**Background**

Molecular biology labs photograph gels and blots every day. Some samples glow under a lamp. Others give off so little light of their own that they need minutes of exposure in full darkness. Labs want one benchtop fluorescence and chemiluminescence gel imager that does both without a darkroom or a separate PC. Users also cut bands out of gels while they glow. We plan 1,500 a year. This is a premium product: picture quality and safety come before cost.

**Goals**

- Image a field of at least 180 x 120 mm in one shot.
- Handle UV-, blue- and green-excited dyes glowing from green to far red, visibly stained gels, and chemiluminescent blots with the room lights on.
- Give free access from above to the whole sample surface, also for cutting bands on the lit surface for up to 10 minutes.
- Loading by one hand: at most 30 N to start, 10 N to keep moving.
- Built-in touchscreen of at least 8 inches, readable when standing.
- Sample carrier that lifts out without tools. The instrument tells at least two kinds apart.

**Constraints**

- Closed size at most 400 wide, 550 deep and 400 mm high.
- At most 25 kg, lifted by two people.
- Must not tip with 20 N anywhere on the opened-out sample surface.
- UV must be dead whenever the sample is accessible, whatever the software does. The only exception is cutting bands with an optional UV shield in place.
- Wet gels drip. Surfaces are wiped with water, 70% ethanol and dilute bleach.
- Room temperature 10 to 28 °C.
- Mains 100 to 240 V through an IEC 60320 C14 inlet; safety to IEC 61010-1.
- Pictures leave by USB-A stick (up to 35 N to plug in) or by wired network.

---

**What the sample and the bench demand**

The faintest blot sets the optics: a fast lens, a cooled camera and a chamber with no leak. The bench sets the height. The loads are small:
- Lifting: 21.3 kg x 9.81 / 2 = 104 N a side.
- Pulling the drawer: up to 40 N in a hurry.
- A hand on the open tray: 20 N.

**Getting a long light path under 400 mm**

1. *Fold the path with a 45° mirror.* I take a 20 mm f/0.95 lens on a 13.2 x 8.8 mm sensor. Looking straight down at a 180 mm field, it needs 20 x (1 + 180/13.2) = 293 mm. Lens and camera add 98 mm and the gel sits at 115 mm, so the stack is about 500 mm high. A 12 mm lens brings it to about 390 mm, with hardly any room for a roof. It also sees the corners 32° off axis, where interference filters shift their band. Folded, the path is 175 mm up and 178 mm back to the lens front. The corners of that field then lie at 17°, and the cabinet is 355 mm high.

2. *Put the camera behind a bulkhead.* Its heat goes to a rear bay with its own fan, and that air never crosses the chamber.

**Reaching the sample**

3. *A drawer, not a door.* Behind a door the gel stays under the chamber's roof and nobody can cut bands. The drawer travels 300 mm on 45 x 12.7 mm ball slides. The tray's rear edge then stands 12 mm clear of the cabinet. The price is a moving cable: a ten-core flat cable rolls in a loop of 16.5 mm radius behind the pan.

4. *Tipping.* The drawer weighs about 3 kg, centred 165 mm ahead of the front feet: 5 Nm. 20 N on the tray's front edge, 306 mm ahead, adds 6 Nm. The other 17 kg resists with 17 Nm even if its centre lies only 100 mm behind those feet; it lies further back.

**Keeping the dark in**

5. *A steel box inside a plastic cabinet.* White plastic a few millimetres thick lets light through, so the cabinet isn't asked to be dark. Five sheets of 2 mm DC01, powder-coated black, form the chamber, with black silicone in every seam. The bulkhead's top lip also overlaps the hood.

6. *A soft gasket and a magnet.* A narrow rib on the drawer sinks 1.5 mm into a 6 mm foam frame, a 25% squeeze. The foam pushes back with an estimated 12 N and the two interlock switches with 2 N each, against a 30 N pot magnet. Opening takes 30 - 12 - 4 + 4 (slides) = 18 N. The foam must be the 4 to 6 kPa grade. At 20 kPa it would push about four times as hard and open the drawer. The slotted inner rails set the squeeze.

**Light, and UV that can't reach the user**

7. *Rows of LEDs below and above.* UV-B, blue and amber shine up through a frosted quartz window and the tray's quartz pane, because ordinary plastic would stop UV-B. The window lies 56 mm above the board and the UV rows are 52 mm apart, so their light overlaps. UV-A and green shine from both side walls onto opaque blots. Every colour but amber passes filter glass on a black silicone seat, which removes what the emission filters would let through.

8. *The pan is the reflector and heat spreader.* It is aluminium, bare inside. The UV-B rows take about 24 V x 1.25 A = 30 W. Four 4 mm pads, squeezed to 3 mm, carry the heat into its floor.

9. *The interlock breaks the UV supply itself.* One contact can weld shut, so two switches stand in series, 83 mm apart. The pan presses each by 3 mm and it makes at 2 mm, so UV can come on only in the last 1 mm, when the rib is already in the gasket. For cutting, two Hall switches 150 mm apart must both sense the shield's magnets before the lower lamp is fed.

**Choosing a filter**

10. *A wheel, not a slider.* Three 36 mm filters and an open place on a slider need about 152 mm of length plus 114 mm of travel. The wheel is 120 mm across and needs one small stepper and one home magnet.

**Drips, trays and hands**

11. *The tray lies in its seat by weight.* A sloped ridge draws it in from 3 mm aside. Two magnets give two bits: three tray codes and "empty". The tray's raised rim, the bonded window and a 7 mm kerb keep liquid off the boards.

12. *The handle is a recess,* so nothing sticks out. Fingers hook behind a lip with 15 mm of room.

13. *Lifting is on steel.* Handholds in the base open up to the chassis floor, whose edges are broken 0.5 mm there.

**Making, at 1,500 a year**

- Shell, top, rear cover, base, throat, deck, fronts, handle, tray frame: injection-moulded PC-ABS V0, because mains is inside. Walls are mostly 3 to 3.7 mm on the cabinet's pieces, with draft on the deep ones. The shell needs side cores.
- Feet: moulded TPE.
- Chassis, brackets and pan: laser-cut and bent, one bend radius of 2 mm, clinch nuts, powder coat.
- Filter wheel and housing: milled 6061. Hub: turned. All black anodised.
- Gasket, foam seals and filter seats: die-cut.
- Window and pane: cut from frosted quartz sheet, edges ground, bonded softly.
- Control, lamp and sensor boards: FR4, etched, then parts placed and reflowed.
- Bought: camera, lens, filters, mirror, stepper, slides, 9.7 inch display, computer, 100 W supply, fan, inlet, switches.

**Assembly**

1. Fit computer, inlet and fan to the floor.
2. Fit slides and upper lamps to the walls; stand the walls on the floor.
3. Build filter changer, camera, supply, control board, catch and both switches onto the bulkhead; screw it on.
4. Fit the mirror in the hood and screw the hood on. Lay the sealant as each sheet goes on.
5. Add base and feet.
6. Slide on the shell with its display; add throat and gasket; screw the rear brackets.
7. Build the drawer, run it in, set squeeze and catch.
8. Fit the rear cover, lay in the tray.

**Check against the brief**

Two things needed below aren't in the model yet: the optional UV shield, for which only the deck's guides and the sensor board are drawn, and the circuit that keeps UV off if either interlock switch fails to open.

- Field 180 x 120 mm: met; the camera sees at least 13.2 x (353 - 20)/20 = 220 by 147 mm, and the pane is clear over 210 x 140 mm.
- Sample types: covered by five lamp colours, three emission filters and an open place; picture quality is to be tested. Light from above is uneven, an estimated 2 : 1 for UV-A and 1.6 : 1 for green, and needs correction in software.
- Darkness in a lit room: to be tested.
- Access from above: met, 12 mm clear.
- Ten minutes of cutting: to be tested for heat.
- Drawer force: met by calculation, with 18 N of the allowed 30 N to start, about 5 N running and 7 N where closing meets the two switches. Slides that add 7 N at their open end would take 12 N there, above the 10 N allowed, so these are specified to add at most 3 N together; 5 + 3 = 8 N leaves 2 N for error in the running force. To be tested. With foam at the hard end of its grade and squeezed 40%, only about 5 N would hold the drawer shut, so foam grade and rail setting are critical.
- Screen: met, 9.7 inches against at least 8, leaning back 30°.
- Carrier: lifts out freely and three codes can be read, so met; only one tray is designed so far.
- Size: met, 360 x 477 x 355 mm within 400 x 550 x 400 mm.
- Mass: met, about 20 kg as drawn and rated at 21.3 kg, under the 25 kg limit.
- Tipping: met by calculation, 5 + 6 = 11 Nm against 17 Nm.
- UV dead when open: missed. Two contacts in series break the supply without software, and if one welds shut the other still does. But nobody would notice the first weld, and a second would leave UV on. A circuit without software must keep UV off if either has failed to open. How it reads each contact, what it switches and how it lets the shield's feed through must be worked out before release. That fault and the shield exception are to be tested.
- Drips and wiping: to be tested; alcohol can craze stressed PC-ABS.
- 10 to 28 °C: to be tested. Some warm air can turn back through the 5 mm gap behind the rear panel.
- C14 inlet and USB-A socket: met; the socket's rim takes the 35 N push and its snap-in catches the pull, both to be tested. Mains voltage: met, the supply takes 100 to 240 V. Network: depends on the computer chosen; the rear opening, 57 x 18 mm, has room for the socket. IEC 61010-1: to be tested.
- Cost: not costed.

The sealed seams have a price: taking the hood off means cutting silicone.

design.py (build123d, millimetres) builds the pieces and their assembly, and ends with product, the parts list, where each made piece names the folder of its shop programs. Its other words: bodies: what moves as one, the first standing still; joins: how the copies of a body hold; joints: a tree, each at 0 in the pose drawn; stops: copies that meet at the end of a range; couples: gears, screws, belts and cables; followers: pushed along until they touch; cables: drawn only; order: each copy with the way it comes from, and how far; show: about six seconds of the product at work; comes_out: pulls right out; bends: pressed aside as the other moves; in_place: wound, tied or threaded where it sits; carries: the load of its use; yearly: how many are made in a year; spec: the ratings, loads, sizes and flows of such a product. Part 1 of 3:

FILE: design.py
from functools import cache
from math import atan, cos, degrees, radians, sin

from build123d import *

# Cabinet pieces share the product's origin; drawer pieces are sized with the drawer shut.
# An outline lists (u, v, corner radius); a half outline is mirrored about u = 0.

# Shell; its flowing sides are flat facets with one blend radius
WALL, SHELL_WALL, REVEAL_WALL, EDGE, DRAFT = 3, 3.7, 2.2, 8, 1
CORNER_R, TIGHT_R = WALL / 2, 0.9  # inside corners of the mouldings; the smaller where glass, sheet or a tab sits beside them
CHIN, SLOPE, BROW = (2, 166.5), 60, 200.5  # the display's face rises from the chin to the brow
SHELL_PROFILE = ((20, 6.5, 0), (500, 0, 0), (500, 355, 0), (185, 349.5, 900), (CHIN[0] + BROW * cos(radians(SLOPE)), CHIN[1] + BROW * sin(radians(SLOPE)), 0), (*CHIN, 0))
SIDE_FACET = ((180, 330, 25), (1, -0.012, 0.018))  # a point on it and its outward normal
SHELL_FACETS = (SIDE_FACET, ((132, 4.5, 171), (1, -0.55, 0.365)), ((153, 22, 0), (1, -0.92, 0)), ((165, 420, 353.5), (1, -0.03, 0.4)))
SHELL_TRIM = ((-20, -25, 0), (11, -25, 0), (60, 31, 15), (328, 15, 8), (335, 107, 60), (414, 200, 40), (417, 330, 30), (409, 380, 0), (-20, 380, 0))
TOP, TOP_REBATE, HATCH = ((119, 105.5, 6), (153, 178, 120), (159, 408, 14)), 1.5, ((100, 135, 20), (60, 330, 20))
RECESS, RECESS_X, RECESS_DRAFT, RECESS_BLEND = ((71, 2, 0), (101, -31, 6), (162, -31, 6), (189, 2, 0)), 133, 12, 2
KEY_AT, KEY_D, KEY_TRAVEL, USB_AT, USB_BODY = (142, -17), 10, 1, (117, -18), (15, 7.5)
GLASS, GLASS_T, GLASS_AT, SCREEN, LCD = (228, 190), 1.5, 100.5, (197, 148), (210, 166, 9)
SPRUE_AT, SPRUE_D = (0, 10.3, -GLASS_T), 6  # the shell's sprue is drilled out under the glass
MOUTH = ((152, 17, 12), (152, 115, 22), (118, 159.5, 12))
SHELL_BRACKET, SHELL_BRACKET_Z, SHELL_BRACKET_HOLES, EARS = (15, 40, 140), 230, ((-10.2, -50), (-10.2, 50)), (336, 120)  # tie its rear to the bulkhead's ears

# Throat and light seal
THROAT_Y, THROAT_RIM, FLANGE_Y, SPIGOT_END, FLANGE_BACK = 36, 5.5, 39, 40.5, 42.5
GASKET_T, GASKET_W, GASKET_IN, SEAL_RIB, RIB_TAPER, SQUEEZE, THROAT_SEAL_T = 6, 6, 7.5, (1.2, 3), 5, 1.5, 3
GASKET_FOAM = "fine-cell black polyurethane light-seal foam, 4 to 6 kPa at 25% squeeze"  # a firmer one pushes the drawer off its catch
APERTURE = ((137.5, 40, 4), (137.5, 114.5, 4), (125.5, 130, 4))  # its upper corners follow the mouth's, inside the gasket

# Rear cover, base and feet
BACK_Y = 477
COVER_PROFILE = ((300, 9, 0), (BACK_Y, 13, 0), (BACK_Y, 331, 0), (419, 348.7, 0), (300, 350.5, 0))
COVER_FACETS = (((175.6, 330, 20), (1, 0.01, 0.013)), ((171, 417, 200), (1, 0.42, 0)), ((173, 392, 10), (1, 0.45, -0.25)), ((160, 405, 353.5), (1, 0.01, 0.4)))
COVER_LAP, BASE_FRONT, BASE_END, SPACER_L = 8, 42, 395, 110
VENT, VENT_PITCH, VENT_COUNT, VENTS_Z = (4, 70), 8, 11, (140, 280)
BASE, BASE_LEAN, BASE_RIBS = ((156, 36, 4), (163, 80, 20), (163, 330, 0), (156, BASE_END - 1, 10)), 12, (130, 240)
BASE_RIM, FOOT_D, FOOT_H, FOOT_BUSH, FEET_X, FEET_Y = 36, 56, 6, (8, 2), 133, (50, 365)
HANDHOLD, HANDHOLD_AT, HANDHOLD_LEAN = (90, 140), (170, 225), 25

# Dark chamber, of one sheet thickness and bend radius
SHEET, BEND, RELIEF, TAB, FLANGE_SHORT, EDGE_BREAK = 2, 2, 2, 20, 11, 0.5
FLOOR_Z, FRONT_Y, ROOF_Z, REAR_Y = 20, FLANGE_BACK + SHEET, 335, 355
PAN_X, SLIDE_T, SLIDE_PLAY = 126.5, 12.7, 0.5  # a slide needs 12.7 to 13.5 between the coated sheets
CHASSIS_X, SEAM_X, TAB_X, TAB_SCREW_X, TAB_SCREW, LIP_GAP = 155, 150, 122, 80, 11, 1
SIDE_X = PAN_X + SLIDE_T + SLIDE_PLAY
AXIS_Z, FIELD_Y, ROOF_Y, ROOF_RUN = 290, 192, 188.5, 105  # the 45 degree roof is y = z - ROOF_RUN
CHAMBER = ((FRONT_Y, FLOOR_Z), (REAR_Y, FLOOR_Z), (REAR_Y, ROOF_Z), (ROOF_Z - ROOF_RUN, ROOF_Z), (FRONT_Y, FRONT_Y + ROOF_RUN))
PANEL_Y, PANEL_X, PANEL_TOP, FLOOR_FRONT, SEAM_BORE, BEAD = REAR_Y + SHEET + SPACER_L, 130, 205, FRONT_Y - 1.5, 3.8, 2.5
MIRROR, MIRROR_AT, CLIP_AT, CLIP_REACH = (160, 130, 5), -12, (40, 20), 7
LAMP_BOARD, LAMP_Z, LAMP_HOLES = (150, 48), 195, ((-70.5, 0), (70.5, 0))  # one on each side wall, abreast of the field

# Drawer
STROKE, FACE_Y, FACE_KNEE, FACE_LEAN, FACE_DEPTH = 300, 12.5, 104, 0.18, 6  # the lean is mm a mm of height
PAN_FRONT, PAN_REAR, PAN_Z, PAN_TOP = THROAT_Y - GASKET_T + SQUEEZE - SEAL_RIB[1], 333, 42, 105
INNER_Y = PAN_FRONT - 2.5
HANDLE, GRIP, HANDLE_Z, GRIP_Y, LIP_Y = ((95, -12, 7), (107, 11.5, 2)), ((72, -9.5, 3), (81, 7.5, 1.5)), 135, 15, 10.5
HANDLE_FLANGE, LIP_RIB, LIP_RIB_AT = (4, 2), (1.8, 9), (38, 151)  # two ribs of the inner front back the handle's lip
DECK_X, DECK_Z, SKIRT_Z, HUMP_Z, DECK_REAR = 131, 108, 82, 126, PAN_REAR + 4
HUMP_HORN, HUMP_FRONT, HUMP_BEVEL = 284, (116, 292, 15), ((126, 0, HUMP_Z), (0.8, 0, 0.6))
SEAT_H, SEAT_LEAD, SEAT_GAP = 4, 32, (172, 200)  # the ridge under the tray draws it in from 3 mm aside
KERB_Y, KERB_H, DECK_SEAL = 33.5, 7, (258, 8, 3)  # keep spills from the deck's front edge
NOTCH_Y, NOTCH_L, NOTCH_X, NOTCH_Z = 204, 116, 123.5, 94
WINDOW, WINDOW_R = (226, 160, 3), 3  # under the tray
SHIELD_SLOT = (40, 5, 6)  # takes a tab of the optional UV shield, with its magnet
SHIELD_AT = (75, KERB_Y + SHIELD_SLOT[1] / 2)
TRAY, TRAY_FLOOR, TRAY_RIM, TRAY_WALL = ((130, 44, 12), (130, 290, 22)), 115, 120, 2.5
TRAY_WELL = ((125.5, 48.5, 8), (125.5, 116, 5), (117.5, 135, 5), (117.5, 252, 5), (125.5, 260, 3), (125.5, 285.5, 17))
TRAY_HOLLOW = ((126.9, 115, 0), (126.9, 259.5, 0), (119.6, 251, 0), (119.6, 135, 0))  # under each handle
TICK, TICK_LENGTHS, TICK_PITCH, TICK_Y = (0.8, 0.3), (3, 5), 5, 269  # the rule behind the pane
PANE, PANE_R, PANE_JOINT, FIELD = (218, 150, 3), 1, 1, (210, 140)
CODE_AT, CODE_MAGNET = (20, 66), (10, 3)  # tell one tray from another
SLIDE_Y, SLIDE_L, SLIDE_Z, RAIL_WEB = 77, 275, 60, 1.2  # the slides' balls, cages, rollers and levers are left out
OUTER_HOLES, INNER_HOLES, SLOT_PLAY = (23, 153, 253), (15, 123, 198), 2  # the inner rails' slots set the gasket's squeeze
CATCH_AT, CATCH_POT, CATCH_BUSH, STRIKE = (0, 62), (20, 6), (8, 9), (27, 2)  # its stud sets the magnet against the strike
SWITCHES_AT, SWITCH_BODY, SWITCH_TRAVEL, SWITCH_PRESSED = ((55, 62), (-28, 62)), (12, 18), 8, 3  # in series; each makes only once the rib is in the gasket

# Optics, along the wheel's axis from the back of the bulkhead
FILTER_R, FILTER, FILTER_SEAT, FILTER_CLEAR, WHEEL_D, WHEEL_AT, WHEEL_T = 39, (36, 2), 36.3, 34, 120, 3, 4  # unmounted 36 mm filters
HOUSING, HOUSING_R, HOUSING_T, POCKET_D, POCKET_H, HOUSING_HOLES, HOUSING_BORE = 134, 12, 21, 124, 16, 110, 4.5
HUB_D, HUB_FLANGE, HUB_SPIGOT, HUB_L, HUB_LEAD, HUB_BOLT_R, HUB_BOLT_BORE, SET_SCREW_AT = 14, (26, 4), (10, 3.5), 9.5, 0.4, 9.5, 3.4, 6.5
SHAFT_D, MOTOR, MOTOR_PILOT, MOTOR_HOLES, MOTOR_BORE = 5, (28, 28, 32), 22, 23, 2.9  # NEMA 11
HUB_BORE, HUB_FIT, MOTOR_SEAT = SHAFT_D + 0.02, HUB_SPIGOT[0] - 0.06, MOTOR_PILOT + 0.1
LENS_D, LENS_L, LENS_BORE, SEAL = 42, 46, 43, (47, 40, 3)
HOUSING_SEAL, SEAL_REBATE = (130, POCKET_D, 3), (130.5, 2)
MOUNT_D, MOUNT_PITCH, MOUNT_L, BACK_FOCUS = 25.4, 0.794, 3.8, 17.526  # C-mount
CAMERA, CAMERA_AT, CAMERA_NOSE, CAMERA_HOLES, BRACKET_X = (70, 70, 48), 63, 4, 56, 42
HOME_AT, HOME_MAGNET, HOME_SEAT, HOME_THREAD, HOME_PITCH = (36, -36), (6, 3), 6.1, 5, 0.5

# Rows of LEDs; all but the amber ones shine through a strip of filter glass on a light-tight seat
LED_ROWS, LAMP_ROWS = {"UV": (-78, -26, 26, 78), "blue": (-61, 0, 61), "amber": (-93, -40, 40, 93)}, {"UV": -12, "green": 5}
LOWER_STRIP, UPPER_STRIP, STRIP_T, STRIP_SEAT = (226, 16), (132, 16), 2, 3

# Electrics
PCB, BOARD_R, STANDOFF, LOW_STANDOFF, STANDOFF_D, GROMMET_D, LAMP_CABLE = 1.6, 2, 8, 5, 4.2, 14, 4
PAD = (210, 24, 4)  # one under each row of UV LEDs, squeezed by a quarter
CONTROL_BOARD, CONTROL_AT, CONTROL_HOLES = (130, 80), (55, 135), [(x, y) for x in (-60, 60) for y in (-35, 35)]
LED_BOARD, LED_HOLES = (230, 216), [(x, y) for x in (-110, 0, 110) for y in (-103, -48, 48, 103)]
SENSOR_BOARD, SENSOR_Y, SENSOR_Z, SENSOR_HOLES = (170, 44), 54, 96, ((-49, 0), (49, 0))
SUPPLY, SUPPLY_AT, SUPPLY_HOLES, SUPPLY_FOOT = (97, 129, 30), (-91, 110), ((42, 58), (-42, -58)), 1.2
COMPUTER, COMPUTER_AT, COMPUTER_HOLES, PORTS = (100, 72), (65, 427), [(x, y) for x in (-46, 46) for y in (-32, 32)], (56, 17)
FAN, FAN_Z, FAN_HOLES = (80, 80, 25), 140, 71.5
INLET, INLET_AT, INLET_BODY, INLET_HOLES = (50, 56), (-75, 62), (27, 47, 25), ((-20, 0), (20, 0))
EARTH_AT = ((-35, 420), (-45, 385), (80, 374), (15, 378))  # a stud each for the leads of inlet, supply, drawer and bulkhead
BULKHEAD_EARTH_AT, PAN_EARTH_AT = (25, 45), (60, 312)
# The drawer's flat cable comes forward under the floor and rolls in a loop behind the pan; its plugs pass the windows
CORES, CORE_D, RIBBON_X, RIBBON_Z, LOOP_R, RIBBON_WINDOW, WINDOWS_Y = 10, 1.3, 100, 56, 16.5, (24, 10), (376, 140)
CLAMP_Y, PAN_CLAMP_Y, CLAMP_REACH, CLAMP_T = 165, 308, 13, 3
CONTROL_PLUGS = {"power": (54, 0), "computer": (14, -32), "motor": (36, 32), "home": (12, 32), "right interlock": (-2, -32), "left interlock": (50, -32),
                 "drawer": (-32, -32), "left lamp": (-14, 32), "right lamp": (-36, 32), "fan": (36, -32)}
LED_PLUGS, SENSOR_PLUG, LAMP_PLUG = {"drawer": (80, 102), "sensors": (-60, -102)}, (0, -15), (-56, 18)


def front(y):
    """The plane at y that faces the user: u is x, v is z."""
    return Plane.XZ.offset(-y)


def level(z, x=0, y=0):
    return Plane((x, y, z))


def back(y, x=0, z=0):
    """The plane at y that faces the rear: u is -x, v is z."""
    return Plane((x, y, z), x_dir=(-1, 0, 0), z_dir=(0, 1, 0))


def places(plane, points, lift=0, flip=False):
    """Places on a plane, lifted along its normal, and turned over if flip."""
    return [plane.location * Pos(u, v, lift) * Rot(X=180 * flip) for u, v in points]


def both(*points):
    return [(side * u, v) for side in (1, -1) for u, v in points]


def square(pitch, v=0):
    return both((pitch / 2, v - pitch / 2), (pitch / 2, v + pitch / 2))


def sides(x, points, flip=False):
    """Places at (y, z) on both sides of the product, facing outward unless flip."""
    return [Plane((side * x, y, z), x_dir=(0, side, 0), z_dir=(side, 0, 0)).location * Rot(X=180 * flip) for side in (1, -1) for y, z in points]


def nuts(screws, grip):
    """Places of the screws' nuts, on the far side of what they clamp."""
    return [p * Pos(Z=-grip) * Rot(X=180) for p in screws]


DISPLAY = Plane((0, *CHIN), x_dir=(1, 0, 0), z_dir=(0, -sin(radians(SLOPE)), cos(radians(SLOPE))))
PORT = Plane(Pos(RECESS_X, *CHIN) * Rot(0, -2.5, -DRAFT) * Plane((0, 0, 0), x_dir=DISPLAY.y_dir, z_dir=(1, 0, 0)).location)
ROOF = Plane((0, ROOF_Y, ROOF_Y + ROOF_RUN), x_dir=(-1, 0, 0), z_dir=(0, 1, -1))
OPTICS = back(REAR_Y + SHEET, z=AXIS_Z - FILTER_R)
CONTROL = back(REAR_Y + STANDOFF, *CONTROL_AT)
SUPPLY_BASE = back(REAR_Y + SHEET, *SUPPLY_AT)
INLET_FACE = back(PANEL_Y + SHEET, *INLET_AT)
COMPUTER_BASE = level(FLOOR_Z - SHEET + STANDOFF, *COMPUTER_AT)
PAN_CORNERS = [Vector(x, y, PAN_Z) for x, y in ((-PAN_X, PAN_FRONT), (PAN_X, PAN_FRONT), (PAN_X, PAN_REAR), (-PAN_X, PAN_REAR))]
DECK_FRONT = Plane((0, PAN_FRONT + 0.3, SKIRT_Z), z_dir=(0, 1, -0.06))  # it leans, so that the mould's halves shut on it
LEDS = level(PAN_Z + LOW_STANDOFF, y=FIELD_Y)
SENSORS = Plane(level(SENSOR_Z, y=SENSOR_Y).location * Rot(X=180))
LAMPS = [Plane((side * (SIDE_X + SHEET - LOW_STANDOFF), FIELD_Y, LAMP_Z), x_dir=(0, -side, 0), z_dir=(-side, 0, 0)) for side in (1, -1)]
LOWER_FILTERS = {colour: places(LEDS, [(0, y) for y in LED_ROWS[colour]], PCB) for colour in ("UV", "blue")}
UPPER_FILTERS = {colour: [p for lamp in LAMPS for p in places(lamp, [(0, v)], PCB)] for colour, v in LAMP_ROWS.items()}
SIDE_WALL = Plane(SIDE_FACET[0], z_dir=SIDE_FACET[1]).offset(-SHELL_WALL)
BRACKET_SEAT = SIDE_WALL.intersect(Axis((0, REAR_Y, SHELL_BRACKET_Z), (1, 0, 0)))
SHELL_BRACKETS = [Pos(side * BRACKET_SEAT.X, REAR_Y, SHELL_BRACKET_Z) * Rot(Y=90 - side * (90 + degrees(atan(SIDE_FACET[1][2])))) for side in (1, -1)]

# Fasteners: each place is the face that the head bears on, the shank pointing into the work
FLOOR_SCREWS = places(level(FLOOR_Z - SHEET), both((SEAM_X, 90), (SEAM_X, 205), (SEAM_X, 320)), flip=True)
TAB_SCREWS = places(level(FLOOR_Z - SHEET), both((TAB_SCREW_X, FRONT_Y + TAB_SCREW), (TAB_SCREW_X, REAR_Y - TAB_SCREW)), flip=True)
BULKHEAD_SCREWS = places(back(REAR_Y + SHEET), both((SEAM_X, 55), (SEAM_X, 180), (SEAM_X, 305)))
HOOD_SCREWS = places(ROOF, both((SEAM_X, -180), (SEAM_X, -75), (SEAM_X, 30)), -SHEET, True) + places(level(ROOF_Z + SHEET), both((SEAM_X, 300)))
THROAT_SCREWS = places(front(THROAT_Y), both((125, 32), (100, 139)))
COVER_SCREWS = places(back(BACK_Y), both((120, 34), (120, 194), (120, 300)))  # into the rear panel, through it into a spacer, and into a spacer
SPACERS = [p * Pos(Z=REAR_Y + SHEET - BACK_Y) for p in COVER_SCREWS[1::3] + COVER_SCREWS[2::3]]
SHELL_SCREWS = [p * at for p in SHELL_BRACKETS for at in places(Plane.XZ, SHELL_BRACKET_HOLES, -SHEET, True)]
FEET = places(level(FOOT_H), both(*((FEET_X, y) for y in FEET_Y)))
FOOT_SCREWS = [p * Pos(Z=-FOOT_BUSH[1] - 1) * Rot(X=180) for p in FEET]
RAIL_SCREWS = sides(SIDE_X - RAIL_WEB, [(SLIDE_Y + y, SLIDE_Z) for y in OUTER_HOLES], True)
SLIDE_POINTS, DECK_POINTS = [(SLIDE_Y + y, SLIDE_Z) for y in INNER_HOLES], [(99, 88), (305, 88)]
SLIDE_SCREWS, DECK_SCREWS = sides(PAN_X + RAIL_WEB, SLIDE_POINTS), sides(DECK_X, DECK_POINTS)
PAN_NUTS = sides(PAN_X - SHEET, SLIDE_POINTS + DECK_POINTS, True) + places(front(PAN_REAR - SHEET), [CATCH_AT])
PAN_POINTS, INNER_POINTS = both((100, 58), (100, 90)), both((122, 122))
FRONT_SCREWS = places(back(PAN_FRONT + SHEET), PAN_POINTS) + places(back(PAN_FRONT), INNER_POINTS)
CLIP_POINTS = both((CLIP_AT[0], MIRROR_AT - MIRROR[1] / 2 - CLIP_REACH), (MIRROR[0] / 2 + CLIP_REACH, CLIP_AT[1]))
CLIPS = [p * Rot(Z=turn) for p, turn in zip(places(ROOF, CLIP_POINTS), (0, 90, 0, -90))]
CATCH, *SWITCHES = places(front(REAR_Y), [CATCH_AT, *SWITCHES_AT])
FAN_SCREWS = places(front(PANEL_Y - FAN[2]), square(FAN_HOLES, FAN_Z))
INLET_SCREWS = places(INLET_FACE, INLET_HOLES, WALL)
SUPPLY_SCREWS = places(SUPPLY_BASE, SUPPLY_HOLES, SUPPLY_FOOT)
HOUSING_SCREWS = places(OPTICS, square(HOUSING_HOLES), HOUSING_T + SHEET)
CAMERA_SCREWS = places(OPTICS, square(CAMERA_HOLES, FILTER_R), CAMERA_AT - SHEET, True)
MOTOR_SCREWS = places(OPTICS, square(MOTOR_HOLES), POCKET_H, True)
HUB_BOLTS = [(HUB_BOLT_R * cos(radians(a)), HUB_BOLT_R * sin(radians(a))) for a in (60, 180, 300)]
FILTER_SEATS = ((0, FILTER_R), (FILTER_R, 0), (0, -FILTER_R), (-FILTER_R, 0))
CONTROL_POSTS, COMPUTER_POSTS = places(CONTROL, CONTROL_HOLES, -STANDOFF), places(COMPUTER_BASE, COMPUTER_HOLES, -STANDOFF)
LED_POSTS = places(LEDS, LED_HOLES, -LOW_STANDOFF)
LAMP_POSTS = [p for lamp in LAMPS for p in places(lamp, LAMP_HOLES, -LOW_STANDOFF)]
CODE_MAGNETS = places(level(TRAY_FLOOR - TRAY_WALL), both(CODE_AT), flip=True)
GROMMETS = places(front(REAR_Y + SHEET / 2), both((122, 215)))
FLOOR_GROMMETS, PAN_GROMMET = places(level(FLOOR_Z - SHEET / 2), [(RIBBON_X, y) for y in WINDOWS_Y]), places(front(PAN_REAR - SHEET / 2), [(RIBBON_X, RIBBON_Z)])
FLOOR_STUDS, BULKHEAD_STUD = places(level(FLOOR_Z), [*EARTH_AT, (RIBBON_X - CLAMP_REACH, CLAMP_Y)]), places(back(REAR_Y + SHEET), [BULKHEAD_EARTH_AT])
PAN_STUDS = places(level(PAN_Z + SHEET), [PAN_EARTH_AT, (RIBBON_X - CLAMP_REACH, PAN_CLAMP_Y)])

# Self-clinching nuts by thread: hole, body and height, and the chassis' sheets that they are pressed into
CLINCH = {3: (4.2, 6.3, 1.5), 4: (5.4, 7.9, 2)}
WALL_NUTS = {3: nuts(FLOOR_SCREWS + BULKHEAD_SCREWS + HOOD_SCREWS, 2 * SHEET), 4: nuts(RAIL_SCREWS, RAIL_WEB + SHEET)}
NUTS = {
    "Chassis floor": {3: nuts(INLET_SCREWS, WALL + SHEET),
                      4: [p * Pos(Z=FLOOR_Z - FOOT_H) for p in FEET] + nuts(COVER_SCREWS[::3], BACK_Y - PANEL_Y) + nuts(FAN_SCREWS, FAN[2] + SHEET)},
    **{wall: {d: [p for p in WALL_NUTS[d] if side * p.position.X > 0] for d in CLINCH} for wall, side in (("Right wall", 1), ("Left wall", -1))},
    "Chamber hood": {3: nuts(TAB_SCREWS[::2], 2 * SHEET), 4: nuts(THROAT_SCREWS, FRONT_Y - THROAT_Y) + nuts(CLIPS, SHEET)},
    "Bulkhead": {3: nuts(TAB_SCREWS[1::2], 2 * SHEET) + nuts(SUPPLY_SCREWS, SUPPLY_FOOT + SHEET),
                 4: nuts(HOUSING_SCREWS, HOUSING_T + 2 * SHEET) + nuts(SPACERS, SHEET) + [CATCH]},
}


def outline(points, half=False, grow=0):
    points = [*points, *((-u, v, r) for u, v, r in points[::-1] if half)]
    with BuildSketch() as sketch:
        Polygon(*(p[:2] for p in points), align=None)
        for u, v, r in points:
            if r:
                fillet(sketch.vertices().sort_by_distance((u, v, 0))[0], r)
        if grow:
            offset(amount=grow, kind=Kind.INTERSECTION)
    return sketch.sketch


def rectangle(size, radius, grow=0, u=0, v=0):
    with BuildSketch() as sketch:
        with Locations((u, v)):
            RectangleRounded(size[0] + 2 * grow, size[1] + 2 * grow, radius)
    return sketch.sketch


def prism(plane, shape, depth, draft=0, way=None):
    """The shape drawn on the plane and extruded; it narrows by draft degrees."""
    with BuildPart() as part:
        with BuildSketch(plane):
            add(shape)
        extrude(amount=depth, taper=draft, dir=way or plane.z_dir)
    return part.part


def rounded(part, axis, radius):
    """The part with the rim of its last face along the axis rounded."""
    with BuildPart() as body:
        add(part)
        fillet(body.faces().sort_by(axis)[-1].edges(), radius)
    return body.part


def across(points):
    """A (y, z) outline extruded right across the product."""
    return prism(Plane.YZ.offset(-250), outline(points), 500)


def pins(spots, d, start, end, draft=0):
    """Cylinders or drafted cones along the axes of places, d across at start."""
    low = d - 2 * abs(end - start) * sin(radians(draft))
    axis = Plane((0, 0, start), z_dir=(0, 0, end - start))
    pin = Solid.make_cone(d / 2, low / 2, abs(end - start), axis) if draft else Solid.make_cylinder(d / 2, abs(end - start), axis)
    return [spot * pin for spot in spots]


def holes(spots, d, depth=8):
    return pins(spots, d, 1, -depth)


def ribbon_windows(spots):
    return [spot * block(RIBBON_WINDOW, -SHEET, SHEET, radius=2) for spot in spots]


def nut_holes(sheet):
    return [hole for d, spots in NUTS[sheet].items() for hole in holes(spots, CLINCH[d][0], SHEET + 1)]


@cache
def faceted(profile, facets, inset=0):
    """A side profile cut by mirrored facets, all edges rounded; inset gives the faces that lie so far inside it."""
    with BuildPart() as body:
        add(prism(Plane.YZ.offset(-250), outline(profile, grow=-EDGE), 500))
        for (x, y, z), (a, b, c) in facets:
            for side in (1, -1):
                split(bisect_by=Plane((side * x, y, z), z_dir=(side * a, b, c)).offset(-EDGE), keep=Keep.BOTTOM)
        offset(amount=EDGE - inset)
    return body.part


def shell_body(inset=0):
    return faceted(SHELL_PROFILE, SHELL_FACETS, inset)


def cover_body(inset=0):
    return faceted(COVER_PROFILE, COVER_FACETS, inset)


def reveal(grow=0):
    """The room in front of the shell's flange, which takes the throat and the drawer front."""
    return prism(front(FLANGE_BACK if grow else FLANGE_Y), outline(MOUTH, True, 1.5 + grow), 50, -DRAFT)


def recess(grow=0):
    with BuildPart() as scoop:
        add(prism(PORT.offset(-grow), outline(RECESS, grow=grow), 45, -RECESS_DRAFT))
        fillet([e for e in scoop.faces().sort_by(Axis.X)[0].edges() if PORT.to_local_coords(e.center()).Y < 0], RECESS_BLEND + grow)
    return scoop.part


def top_rebate():
    return prism(level(320), outline(TOP, True), 70) - shell_body(TOP_REBATE)


def top_opening():
    return prism(level(320), outline(HATCH, True), 70) - shell_body(SHELL_WALL)


def port_holes():
    """Drawn along x, the way that their side cores leave."""
    key, usb = (Plane(PORT.from_local_coords((*at, -SHELL_WALL / 2)), x_dir=DISPLAY.y_dir, z_dir=(1, 0, 0)).offset(-SHELL_WALL) for at in (KEY_AT, USB_AT))
    return [*pins([key.location], KEY_D + 2.3, 0, 90, -0.5), prism(usb, rectangle(USB_BODY, 0.5, 0.2), 90, -0.5)]


def display_seat():
    """The cover glass's rebate and the window behind it, both open toward the front."""
    return [prism(DISPLAY.offset(-depth), rectangle((size[0], size[1] + rise), radius, 0.4, v=GLASS_AT + rise / 2), 12, way=(0, -1, 0))
            for size, radius, depth, rise in ((GLASS, 5.4, GLASS_T, 1), (LCD, 2, SHELL_WALL + 0.5, 2))]


def aperture(grow=0):
    return outline(APERTURE, True, grow)


def shell_room():
    return shell_body(SHELL_WALL) - reveal(REVEAL_WALL) - recess(SHELL_WALL)


@cache
def moulded_shell():
    with BuildPart() as shell:
        add(shell_body())
        add(recess(), mode=Mode.SUBTRACT)
        fillet(shell.edges(Select.NEW), RECESS_BLEND)
        add(shell_room(), mode=Mode.SUBTRACT)
        add(across(SHELL_TRIM), mode=Mode.INTERSECT)
        add([reveal(), top_rebate(), top_opening()], mode=Mode.SUBTRACT)
        add([*display_seat(), *port_holes(), *holes(THROAT_SCREWS, 5)], mode=Mode.SUBTRACT)
        add(prism(front(FLANGE_BACK), aperture(WALL + 0.4), 5, -DRAFT), mode=Mode.SUBTRACT)
    return shell.part


def make_shell():
    return moulded_shell() - pins([Pos(DISPLAY.from_local_coords(SPRUE_AT)) * Rot(X=90)], SPRUE_D, 3, -7)


@cache
def make_top_panel():
    with BuildPart() as panel:
        add(prism(level(320), outline(TOP, True, -0.6), 60))
        add(shell_body(TOP_REBATE - WALL), mode=Mode.INTERSECT)
        chamfer([e for f in panel.faces() if f.normal_at().Z > 0.9 for e in f.edges() if abs(e.center().X) > 1 or not 115 < e.center().Y < 400], 1)
        add(shell_body(TOP_REBATE), mode=Mode.SUBTRACT)
    return panel.part


def cover_trim():
    """All that lies in front of the rear cover's rim, which laps inside the shell's rear edge."""
    edge = [(y - COVER_LAP, z, r) for y, z, r in SHELL_TRIM[3:7]]
    return across([(280, -30, 0), (BASE_END - 2, -30, 0), (BASE_END + 2, 16, 0), (edge[0][0], 21, 0), *edge[1:], (398, 380, 0), (280, 380, 0)])


def cover_windows():
    plane = back(BACK_Y + 1)
    slots = [rectangle(VENT, 1.9, u=(k - VENT_COUNT // 2) * VENT_PITCH, v=z) for z in VENTS_Z for k in range(VENT_COUNT)]
    sockets = [rectangle(INLET, 3, 1, -INLET_AT[0], INLET_AT[1]), rectangle(PORTS, 2, 4, -COMPUTER_AT[0], COMPUTER_BASE.origin.Z + PCB + PORTS[1] / 2)]
    return [prism(plane, shape, -WALL - 2) for shape in slots + sockets]


@cache
def make_rear_cover():
    with BuildPart() as cover:
        add(cover_body())
        add([cover_body(WALL), cover_trim(), *cover_windows()], mode=Mode.SUBTRACT)
        for screw in COVER_SCREWS:
            add(pins([screw], 9, -1, PANEL_Y + SHEET * (screw.position.Z < PANEL_TOP) - BACK_Y, DRAFT))
        add(holes(COVER_SCREWS, 4.8, 11), mode=Mode.SUBTRACT)
    return cover.part


def handholds(grow=0):
    """Finger room at both sides, right up to the chassis floor, which takes the weight."""
    hollow = prism(level(FOOT_H - 1), rectangle(HANDHOLD, 20 + grow, grow), FLOOR_Z - SHEET - FOOT_H + 1 + grow, HANDHOLD_LEAN)
    return [Pos(at) * rounded(hollow, Axis.Z, CORNER_R + grow) for at in both(HANDHOLD_AT)]


def base_room():
    with BuildPart() as room:
        add(prism(level(FOOT_H + WALL), outline(BASE, True, 0.6 - WALL), 40, -BASE_LEAN))
        add(handholds(WALL), mode=Mode.SUBTRACT)
        fillet(room.edges(Select.NEW) + room.faces().sort_by(Axis.Z)[0].edges(), CORNER_R)
        add(prism(level(FLOOR_Z - SHEET - 0.5, y=HANDHOLD_AT[1]), rectangle((2 * CHASSIS_X, HANDHOLD[1] + 20), 1, 0.8), 10, -3))
    return room.part


def base_trim():
    """The base begins at the shell's lip; only its side walls rise past the chassis floor, behind the shell's lower edge."""
    low = FLOOR_Z - SHEET - 0.5
    nose = ((0, FOOT_H, 0), (BASE_FRONT, FOOT_H, 0), (BASE_FRONT + 0.3, FOOT_H + WALL + 0.5, 0))
    return across((*nose, (50, low, 0), (54, BASE_RIM, 2), (318, BASE_RIM, 2), (324, low, 0), (430, low, 0), (430, 80, 0), (0, 80, 0)))


def foot_bores():
    return pins(FEET, 4.9, FLOOR_Z - FOOT_H, 0, 0.5)


@cache
def make_base():
    with BuildPart() as base:
        add(prism(level(FOOT_H), outline(BASE, True), BASE_RIM, -BASE_LEAN))
        add(handholds(), mode=Mode.SUBTRACT)
        fillet(base.faces().sort_by(Axis.Z)[0].edges(), CORNER_R + WALL)
        add([base_room(), base_trim()], mode=Mode.SUBTRACT)
        add(pins(FEET, 9.5, WALL - 1, FLOOR_Z - SHEET - FOOT_H, DRAFT))
        for y in BASE_RIBS:
            add(prism(level(FOOT_H + WALL, y=y), rectangle((2 * BASE[2][0] - 1, 1.8), 0.3), 6, DRAFT))
        add(foot_bores() + handholds(), mode=Mode.SUBTRACT)
    return base.part


@cache
def make_foot():
    """Hangs under z = 0 on a flanged bush, through which its screw clamps the base."""
    bore, web = FOOT_BUSH[0] / 2 + 0.1, FOOT_BUSH[1]
    with BuildPart() as foot:
        with BuildSketch(Plane.XZ):
            add(outline(((bore, 0, 0), (bore, -web, 0), (FOOT_D / 2 - 9.5, -web, 0.5), (FOOT_D / 2 - 8.5, -FOOT_H, 0.5), (FOOT_D / 2 - 2, -FOOT_H, 3), (FOOT_D / 2, 0, 0),
                         (FOOT_D / 2 - 3, 0, 0), (FOOT_D / 2 - 4, -WALL, 1), (FOOT_D / 2 - 6.5, -WALL, 1), (FOOT_D / 2 - 7.5, 0, 0))))
        revolve()
    return foot.part


def throat_bore():
    return prism(front(SPIGOT_END), aperture(), 12, -DRAFT)


@cache
def make_throat():
    with BuildPart() as throat:
        add(prism(front(FLANGE_Y), outline(MOUTH, True, -1.5), WALL + THROAT_RIM, DRAFT))
        add(prism(front(THROAT_Y), outline(MOUTH, True, -3.8), THROAT_RIM, -DRAFT), mode=Mode.SUBTRACT)
        add(prism(front(FLANGE_Y), aperture(WALL), FLANGE_Y - SPIGOT_END))
        add([throat_bore(), *holes(THROAT_SCREWS, 4.8)], mode=Mode.SUBTRACT)
    return throat.part


def seal_line(width):
    return outline(MOUTH, True, width / 2 - GASKET_IN) - outline(MOUTH, True, -width / 2 - GASKET_IN)


@cache
def make_gasket():
    """Light seal on the throat; a narrow rib on the inner front sinks a quarter into it, which takes 12 N."""
    with BuildPart() as gasket:
        with BuildSketch():
            add(seal_line(GASKET_W))
        extrude(amount=GASKET_T)
    return gasket.part


def make_throat_seal():
    """Between the throat's spigot and the hood; it shuts out the light that comes through the white shell."""
    with BuildPart() as seal:
        with BuildSketch():
            add(aperture(WALL) - aperture())
        extrude(amount=THROAT_SEAL_T)
    return seal.part


def strip(plane, points, width):
    """Sheet bent along the middle line through points, reaching width along the plane's normal."""
    with BuildPart() as sheet:
        with BuildSketch(plane):
            with BuildLine():
                FilletPolyline(*points, radius=BEND + SHEET / 2)
            trace(line_width=SHEET)
        extrude(amount=width, dir=plane.z_dir)
    return sheet.part


def flange(start, end, out, up, height):
    """Relief and leg of a flange; start to end is the outer corner of its bend."""
    run = Vector(end) - Vector(start)
    plane = Plane(start, x_dir=out, z_dir=Vector(out).cross(Vector(up)))
    if plane.z_dir.dot(run) < 0:
        plane = plane.offset(-run.length)
    deep, mid = SHEET + BEND + RELIEF, SHEET / 2
    relief = prism(plane.offset(-RELIEF), outline(((-deep, -1, 0), (1, -1, 0), (1, SHEET + 1, 0), (-deep, SHEET + 1, 0))), run.length + 2 * RELIEF)
    return relief, strip(plane, [(-deep, mid), (-mid, mid), (-mid, height)], run.length)


@cache
def make_side_wall(side):
    """The chamber's right (1) or left (-1) wall, flanged outward all round."""
    with BuildPart() as wall:
        add(prism(Plane.YZ.offset(SIDE_X), outline([(*p, 0) for p in CHAMBER]), SHEET))
        for a, b in zip(CHAMBER, CHAMBER[1:] + CHAMBER[:1]):
            a, b = Vector(SIDE_X, *a), Vector(SIDE_X, *b)
            along = (b - a).normalized()
            relief, leg = flange(a + along * FLANGE_SHORT, b - along * FLANGE_SHORT, along.cross(Vector(1, 0, 0)), (1, 0, 0), CHASSIS_X - SIDE_X)
            add(relief, mode=Mode.SUBTRACT)
            add(leg)
        add(nut_holes("Right wall") + pins(LAMP_POSTS, STANDOFF_D, -1, 3), mode=Mode.SUBTRACT)
    return wall.part if side > 0 else wall.part.mirror(Plane.YZ)


@cache
def make_hood():
    """The chamber's front wall, mirror roof and top."""
    mid, wall_y = SHEET / 2, FRONT_Y - SHEET / 2
    run = ROOF_RUN + mid * 2 ** 0.5
    with BuildPart() as hood:
        add(strip(Plane.YZ.offset(-CHASSIS_X), [(wall_y, FLOOR_Z), (wall_y, wall_y + run), (ROOF_Z + mid - run, ROOF_Z + mid), (REAR_Y - BEND - 0.5, ROOF_Z + mid)], 2 * CHASSIS_X))
        relief, leg = flange((-TAB_X, FRONT_Y - SHEET, FLOOR_Z), (TAB_X, FRONT_Y - SHEET, FLOOR_Z), (0, 0, -1), (0, 1, 0), TAB)
        add(relief, mode=Mode.SUBTRACT)
        add(leg)
        add([prism(front(FRONT_Y + 1), aperture(0.5), 4), *holes(HOOD_SCREWS, SEAM_BORE)], mode=Mode.SUBTRACT)
        add(nut_holes("Chamber hood"), mode=Mode.SUBTRACT)
    return hood.part


@cache
def make_bulkhead():
    """The chamber's rear wall; it carries the optics, the supply and the control board."""
    mid, lip = SHEET / 2, ROOF_Z + 1.5 * SHEET + LIP_GAP
    with BuildPart() as wall:
        add(strip(Plane.YZ.offset(-CHASSIS_X), [(REAR_Y + mid, FLOOR_Z), (REAR_Y + mid, lip), (REAR_Y + SHEET - TAB, lip)], 2 * CHASSIS_X))
        add(prism(back(REAR_Y), rectangle(EARS, 4, v=SHELL_BRACKET_Z), SHEET))
        relief, leg = flange((-TAB_X, REAR_Y + SHEET, FLOOR_Z), (TAB_X, REAR_Y + SHEET, FLOOR_Z), (0, 0, -1), (0, -1, 0), TAB)
        add(relief, mode=Mode.SUBTRACT)
        add(leg)
        add(nut_holes("Bulkhead") + holes(SHELL_SCREWS, SEAM_BORE) + holes(BULKHEAD_STUD, 4), mode=Mode.SUBTRACT)
        add(holes(BULKHEAD_SCREWS, SEAM_BORE) + holes(places(OPTICS, [(0, FILTER_R)]), LENS_BORE), mode=Mode.SUBTRACT)
        add(pins(CONTROL_POSTS, STANDOFF_D, -1, 3) + pins(GROMMETS, GROMMET_D, -2, 2), mode=Mode.SUBTRACT)
        add([prism(front(REAR_Y - 1), rectangle(SWITCH_BODY, 0.5, 0.15, *at), -4) for at in SWITCHES_AT], mode=Mode.SUBTRACT)
    return wall.part


def port_window():
    return rectangle(PORTS, 1, 0.5, COMPUTER_AT[0], COMPUTER_BASE.origin.Z + PCB + PORTS[1] / 2)


@cache
def bent_floor():
    """Chassis floor; its rear flange is the panel for inlet, fan and ports."""
    under, rear = FLOOR_Z - SHEET, PANEL_Y + SHEET
    with BuildPart() as floor:
        add(prism(level(under), outline(((CHASSIS_X, FLOOR_FRONT, 4), (CHASSIS_X, 415, 10), (PANEL_X + RELIEF, rear - 8, 0), (PANEL_X + RELIEF, rear, 0)), True), SHEET))
        relief, leg = flange((-PANEL_X, rear, under), (PANEL_X, rear, under), (0, 1, 0), (0, 0, 1), PANEL_TOP - under)
        add(relief, mode=Mode.SUBTRACT)
        add(leg)
        with BuildSketch(front(rear)):
            add([rectangle(INLET_BODY, 1, 0.3, *INLET_AT), port_window()])
            with Locations((0, FAN_Z)):
                Circle(FAN[0] / 2 - 2)
        extrude(amount=SHEET, mode=Mode.SUBTRACT)
        add(holes(FLOOR_SCREWS + TAB_SCREWS, SEAM_BORE) + holes(COVER_SCREWS[1::3], 4.8, 11) + nut_holes("Chassis floor"), mode=Mode.SUBTRACT)
        add(pins(COMPUTER_POSTS, STANDOFF_D, -1, 3) + holes(FLOOR_STUDS, 4) + ribbon_windows(FLOOR_GROMMETS), mode=Mode.SUBTRACT)
    return floor.part


def make_floor():
    """The cut edges that fingers meet are broken: in both handholds, and round the ports."""
    start = back(HANDHOLD_AT[1] - HANDHOLD[1] / 2, CHASSIS_X, FLOOR_Z - SHEET)
    edge = prism(start, outline(((EDGE_BREAK, 0, 0), (0, EDGE_BREAK, 0), (0, 0, 0))), HANDHOLD[1])
    return bent_floor() - [edge, edge.mirror(Plane.YZ), prism(front(PANEL_Y + SHEET - EDGE_BREAK), port_window(), -1, -45)]


@cache
def make_shell_bracket():
    """An angle whose long leg follows the shell's side wall; x is outward from its corner."""
    (wide, deep, high), mid = SHELL_BRACKET, SHEET / 2
    with BuildPart() as bracket:
        add(strip(level(-high / 2), [(-wide, -mid), (-mid, -mid), (deep * SIDE_FACET[1][1] - mid, -deep)], high))
        add(holes(places(Plane.XZ, SHELL_BRACKET_HOLES, SHEET), CLINCH[3][0]), mode=Mode.SUBTRACT)
    return bracket.part


def make_sealant():
    """A bead along every edge of the chamber; it also fills the bend reliefs."""
    rim, deep = [(*p, 0) for p in CHAMBER], SHEET + BEND + RELIEF + 1
    laps = (((BEAD, deep), FLOOR_FRONT + BEAD / 2, FLOOR_Z + deep / 2), ((BEAD, deep), REAR_Y, FLOOR_Z + deep / 2), ((deep, BEAD), REAR_Y - BEAD, ROOF_Z))
    with BuildPart() as bead:
        for width, thickness in ((BEAD, -SHEET), (deep, SHEET)):
            add(prism(Plane.YZ.offset(SIDE_X), outline(rim) - outline(rim, grow=-width), thickness))
        mirror(about=Plane.YZ)
        add([prism(Plane.YZ.offset(-SIDE_X), rectangle(size, 0.2, u=y, v=z), 2 * SIDE_X) for size, y, z in laps])
        add([make_side_wall(1), make_side_wall(-1), make_hood(), make_bulkhead()], mode=Mode.SUBTRACT)
    return bead.part


@cache
def make_pan():
    """Its bright inside throws the LEDs' light up to the window, and its floor spreads their heat."""
    inset = SHEET + BEND
    with BuildPart() as pan:
        with BuildSketch(level(PAN_Z, y=(PAN_FRONT + PAN_REAR) / 2)):
            Rectangle(2 * (PAN_X - inset), PAN_REAR - PAN_FRONT - 2 * inset)
        extrude(amount=SHEET)
        for a, b, top in zip(PAN_CORNERS, PAN_CORNERS[1:] + PAN_CORNERS[:1], (PAN_TOP - 2, PAN_TOP) * 2):
            along = (b - a).normalized()
            add(flange(a + along * (inset + 1), b - along * (inset + 1), along.cross(Vector(0, 0, 1)), (0, 0, 1), top - PAN_Z)[1])
            side, half = Plane((a + b) / 2, x_dir=along, z_dir=along.cross(Vector(0, 0, 1))), (b - a).length / 2 - SHEET - 0.2
            add(prism(side, outline(((half, inset + RELIEF, 0), (half, top - PAN_Z, 0)), True), -SHEET))  # above the bends the walls meet
        add(prism(Plane.YZ.offset(-PAN_X), rectangle((NOTCH_L + 30, 40), 4, u=NOTCH_Y, v=NOTCH_Z - WALL - 1 + 20), 2 * PAN_X), mode=Mode.SUBTRACT)
        add(holes(PAN_NUTS, CLINCH[4][0], 3) + holes(FRONT_SCREWS + PAN_STUDS, 4) + pins(LED_POSTS, STANDOFF_D, -1, 3) + ribbon_windows(PAN_GROMMET), mode=Mode.SUBTRACT)
    return pan.part


def make_corner_sealant():
    """Shuts a corner of the pan and its bend relief against UV; the corner is the origin."""
    wide, deep = SHEET + BEAD, SHEET + BEND + RELIEF + 1
    with BuildPart() as bead:
        for width, height in ((wide, PAN_TOP - 2 - PAN_Z), (deep, deep)):
            Box(width, width, height, align=Align.MIN)
        add(Pos(-PAN_CORNERS[0]) * make_pan(), mode=Mode.SUBTRACT)
    return bead.part


def behind_face(depth):
    """All that lies more than depth behind the drawer's face, whose upper part leans forward."""
    rise = 90
    return across(((FACE_Y + depth, -20, 0), (70, -20, 0), (70, FACE_KNEE + rise, 0),
                   (FACE_Y + depth - rise * FACE_LEAN, FACE_KNEE + rise, 0), (FACE_Y + depth, FACE_KNEE, 150)))


def handle_window(grow=0):
    return prism(front(30), Pos(0, HANDLE_Z) * outline(HANDLE, True, grow), 30)


def front_room():
    return prism(front(FACE_Y + FACE_DEPTH + 2), outline(MOUTH, True, -2.2), 25, DRAFT) & behind_face(WALL)


@cache
def make_drawer_front():
    bosses = places(back(INNER_Y), PAN_POINTS + INNER_POINTS)
    with BuildPart() as face:
        add(prism(front(FACE_Y + FACE_DEPTH + 2), outline(MOUTH, True), 25, DRAFT))
        add(behind_face(0), mode=Mode.INTERSECT)
        fillet(Shell([f for f in face.faces() if f.normal_at().Y < -0.9]).edges().filter_by(lambda e: abs(e.center().X) > 1 or not 30 < e.center().Z < 150), 2)
        add([front_room(), behind_face(FACE_DEPTH), handle_window()], mode=Mode.SUBTRACT)
        add([boss & behind_face(1) for boss in pins(bosses, 7, 0, -20, -DRAFT)])
        add([pilot & behind_face(WALL) for pilot in pins(bosses, 2.9, 0, -20, 0.5)], mode=Mode.SUBTRACT)
    return face.part


def inner_room():
    return rounded(prism(front(INNER_Y), outline(MOUTH, True, -5.6), 25, -DRAFT), Axis.Y, (PAN_FRONT - INNER_Y) / 2)


@cache
def make_inner_front():
    with BuildPart() as inner:
        add(prism(front(PAN_FRONT), outline(MOUTH, True, -3.2), 25, -DRAFT))
        add(behind_face(WALL), mode=Mode.INTERSECT)
        fillet(inner.faces().sort_by(Axis.Y)[-1].edges(), 2)
        add(prism(front(PAN_FRONT), seal_line(SEAL_RIB[0]), -SEAL_RIB[1], RIB_TAPER))
        add([inner_room(), *holes(FRONT_SCREWS, 4)], mode=Mode.SUBTRACT)
        add([prism(front(INNER_Y), rectangle(LIP_RIB, 0.5, 0, *at), 20, DRAFT) & behind_face(WALL + HANDLE_FLANGE[1]) for at in both(LIP_RIB_AT)])
    return inner.part


def funnel(shift, mouth, throat):
    """From the handle's outline on the leaning face down to the finger slot, both grown, shift further back."""
    at = FACE_Y + shift - (HANDLE_Z - FACE_KNEE) * FACE_LEAN
    with BuildPart() as part:
        with BuildSketch(Plane((0, at, HANDLE_Z), x_dir=(1, 0, 0), z_dir=(0, -1, -FACE_LEAN))):
            add(outline(HANDLE, True, mouth))
        with BuildSketch(Plane((0, GRIP_Y + shift, HANDLE_Z), x_dir=(1, 0, 0), z_dir=(0, -1, 0))):
            add(outline(GRIP, True, throat))
        loft(ruled=True)
        add(prism(front(GRIP_Y + shift), Pos(0, HANDLE_Z) * outline(GRIP, True, throat), GRIP_Y + shift - INNER_Y, 3))
    return part.part


@cache
def make_handle():
    """Shut in between the two fronts; fingers hook up behind its short upper wall."""
    with BuildPart() as handle:
        add((handle_window(-0.2) & behind_face(0)) - behind_face(WALL))
        add((handle_window(HANDLE_FLANGE[0]) & behind_face(WALL)) - behind_face(WALL + HANDLE_FLANGE[1]))
        add(funnel(WALL, 0.5, 2))
        add(funnel(0, -1.2, 0), mode=Mode.SUBTRACT)
        add(across(((LIP_Y, HANDLE_Z + 4, 0), (30, HANDLE_Z + 2, 0), (30, 170, 0), (LIP_Y, 170, 0))), mode=Mode.SUBTRACT)
    return handle.part


def skirt(inset, top):
    """The deck's plan, drafted from the skirt's lower edge up to top."""
    x = DECK_X - inset
    return prism(level(SKIRT_Z), outline(((x, 0, 0), (x, DECK_REAR - inset, 6 - inset)), True), top - SKIRT_Z, DRAFT)


def hump(inset=0):
    """The deck's raised rear; inset gives the faces that lie so far inside it."""
    x, rear = DECK_X - inset - 0.6, DECK_REAR - inset - 0.6
    plan = ((HUMP_FRONT[0] + inset / 3, HUMP_FRONT[1] + inset, HUMP_FRONT[2]), (x, HUMP_HORN + 1.7 * inset, 0 if inset else 1.5), (x, rear, 6 - inset))
    with BuildPart() as body:
        add(prism(level(DECK_Z - 2 * inset), outline(plan, True), HUMP_Z - DECK_Z + inset, DRAFT))
        for turn in (0, 180):
            split(bisect_by=Plane(Rot(Z=turn) * Plane(HUMP_BEVEL[0], z_dir=HUMP_BEVEL[1]).offset(-inset).location), keep=Keep.BOTTOM)
    return body.part

def deck_body():
    """Skirt, front kerb and rear hump, both blended into the top."""
    with BuildPart() as body:
        add(skirt(-WALL, DECK_Z))
        add([prism(level(DECK_Z), outline(((DECK_X - 0.6, 2, 0), (DECK_X - 0.6, KERB_Y, 1)), True), KERB_H, DRAFT), rounded(hump(), Axis.Z, 1)])
        fillet(body.faces().filter_by_position(Axis.Z, DECK_Z - 0.1, DECK_Z + 0.1)[0].inner_wires().edges(), TIGHT_R)
        add(skirt(0, HUMP_Z + 1), mode=Mode.INTERSECT)
        split(bisect_by=DECK_FRONT)
    return body.part


def notches(grow=0):
    """Finger room under the tray's two handles."""
    with BuildPart() as notch:
        for z, length, x in ((NOTCH_Z - grow, NOTCH_L + grow, NOTCH_X - grow), (DECK_Z + 1, NOTCH_L + 16 + 2.3 * grow, NOTCH_X - 0.5 - grow)):
            with BuildSketch(level(z, x + 10, NOTCH_Y)):
                Rectangle(20, length)
        loft(ruled=True)
        fillet(notch.edges().filter_by_position(Axis.Z, 0, DECK_Z).filter_by_position(Axis.X, 0, NOTCH_X + 11), CORNER_R + grow)
        mirror(about=Plane.YZ)
    return notch.part


def deck_room():
    """The room under the deck, open at the front."""
    with BuildPart() as dome:
        add(hump(WALL + CORNER_R))
        offset(amount=CORNER_R)
    with BuildPart() as room:
        add(skirt(WALL, DECK_Z - WALL))
        add(notches(WALL), mode=Mode.SUBTRACT)
        fillet(room.edges(Select.NEW) + room.faces().sort_by(Axis.Z)[-1].edges(), TIGHT_R)
        add(dome.part)
        split(bisect_by=DECK_FRONT)
    return room.part


def shield_guides():
    """Each holds a tab of the shield against the kerb; its outer end is open, so that it drains."""
    (length, width, high), rib = SHIELD_SLOT, 2
    near, far, rear = SHIELD_AT[0] - length / 2, SHIELD_AT[0] + length / 2, KERB_Y + width
    plan = ((near - rib, KERB_Y - 1, 0), (near, KERB_Y - 1, 0), (near, rear, 0.5), (far, rear, 0.5), (far, rear + rib, 0.5), (near - rib, rear + rib, 2.5))
    guide = prism(level(DECK_Z), outline(plan), high, DRAFT, (0, 0, 1))
    return [guide, guide.mirror(Plane.YZ)]


def window_seat():
    plane = level(DECK_Z, y=FIELD_Y)
    return [rounded(prism(plane, rectangle(WINDOW, 4, 1), -WINDOW[2], DRAFT), -Axis.Z, TIGHT_R), prism(plane, rectangle(FIELD, 4, 3), -WINDOW[2] - WALL, DRAFT)]


def screw_slots():
    return [prism(Plane(p), outline(((3.4, -18, 0), (2.2, 2.4, 2.1)), True), -5) for p in DECK_SCREWS]


@cache
def make_deck():
    posts = places(SENSORS, SENSOR_HOLES)
    with BuildPart() as deck:
        add(deck_body())
        add(deck_room(), mode=Mode.SUBTRACT)
        add(prism(level(DECK_Z - 1, y=FIELD_Y), rectangle(WINDOW, 6, 4), 1 - WINDOW[2] - WALL, DRAFT))
        fillet(deck.edges(Select.NEW), CORNER_R)
        seat = prism(level(DECK_Z), outline(TRAY, True, -WALL - 0.5), SEAT_H, SEAT_LEAD) - prism(level(DECK_Z), outline(TRAY, True, -WALL - 4.2), SEAT_H, -3)
        add(seat - prism(level(DECK_Z, y=SEAT_GAP[0]), rectangle((300, SEAT_GAP[1]), 1), SEAT_H + 1, -12))
        add(shield_guides() + pins(posts, 6, 0, SENSOR_Z - DECK_Z + 1, -DRAFT))
        for p in DECK_SCREWS:
            add(prism(Plane(p), outline(((5, -6, 0), (4.8, 5, 4)), True), -2))
        for x, y in both(*((PAN_X + 1.2, y) for y, _ in DECK_POINTS)):
            add(prism(level(SKIRT_Z, x, y), rectangle((2, 10), 0.3), HUMP_Z - SKIRT_Z, -0.5) & (skirt(1, DECK_Z - 1) + hump(1)))
        add([notches(), *window_seat(), *screw_slots(), *pins(posts, 2.4, 0, SENSOR_Z - DECK_Z + WALL, 0.5)], mode=Mode.SUBTRACT)
    return deck.part


def tray_underside():
    with BuildPart() as room:
        add(prism(level(DECK_Z), outline(TRAY_HOLLOW), TRAY_RIM - TRAY_WALL - DECK_Z, 3))
        fillet(room.edges().filter_by_position(Axis.Z, DECK_Z + 1, TRAY_RIM), TIGHT_R)
        mirror(about=Plane.YZ)
        add(rounded(prism(level(DECK_Z), outline(TRAY, True, -WALL), TRAY_FLOOR - TRAY_WALL - DECK_Z, 3), Axis.Z, TRAY_WALL / 2))
    return room.part


def pane_seat():
    plane = level(TRAY_FLOOR, y=FIELD_Y)
    rebate = prism(plane, rectangle(PANE, PANE_R + PANE_JOINT, PANE_JOINT), -PANE[2], DRAFT)
    return [rounded(rebate, -Axis.Z, TIGHT_R), prism(plane, rectangle(FIELD, 2, 0.2), -PANE[2] - TRAY_WALL, DRAFT)]


@cache
def make_tray_frame():
    with BuildPart() as tray:
        add(prism(level(DECK_Z), outline(TRAY, True), TRAY_RIM - DECK_Z, 3))
        fillet(tray.faces().sort_by(Axis.Z)[-1].edges(), 1.2)
        add([rounded(prism(level(TRAY_FLOOR), outline(TRAY_WELL, True), 6, -12), -Axis.Z, TRAY_WALL / 2), tray_underside()], mode=Mode.SUBTRACT)
        add(prism(level(TRAY_FLOOR - 1, y=FIELD_Y), rectangle(PANE, 4, PANE_JOINT + TRAY_WALL), 1 - PANE[2] - TRAY_WALL, DRAFT))
        fillet(tray.edges(Select.NEW), TRAY_WALL / 2)
        add(pins(CODE_MAGNETS, CODE_MAGNET[0] + 3.5, 0, CODE_MAGNET[1], DRAFT))
        add(pane_seat() + pins(CODE_MAGNETS, CODE_MAGNET[0] + 0.2, 0, CODE_MAGNET[1]), mode=Mode.SUBTRACT)
        with BuildSketch(level(TRAY_FLOOR, y=TICK_Y)):
            for step, length in enumerate(TICK_LENGTHS, 1):
                with GridLocations(step * TICK_PITCH, 0, FIELD[0] // (step * TICK_PITCH) + 1, 1):
                    Rectangle(TICK[0], length, align=(Align.CENTER, Align.MIN))
        extrude(amount=-TICK[1], mode=Mode.SUBTRACT)
    return tray.part


def plate(size, radius, thickness, points=(), d=3.2):
    with BuildPart() as part:
        with BuildSketch():
            RectangleRounded(size[0], size[1], radius)
            if points:
                with Locations(*points):
                    Circle(d / 2, mode=Mode.SUBTRACT)
        extrude(amount=thickness)
    return part.part


def make_pane():
    return plate(PANE, PANE_R, PANE[2])


def make_window():
    return plate(WINDOW, WINDOW_R, WINDOW[2])


def make_pane_seal():
    """Fills the joint round the pane, flush with the tray's floor."""
    return pane_seat()[0] - Pos(0, FIELD_Y, TRAY_FLOOR - PANE[2]) * make_pane()
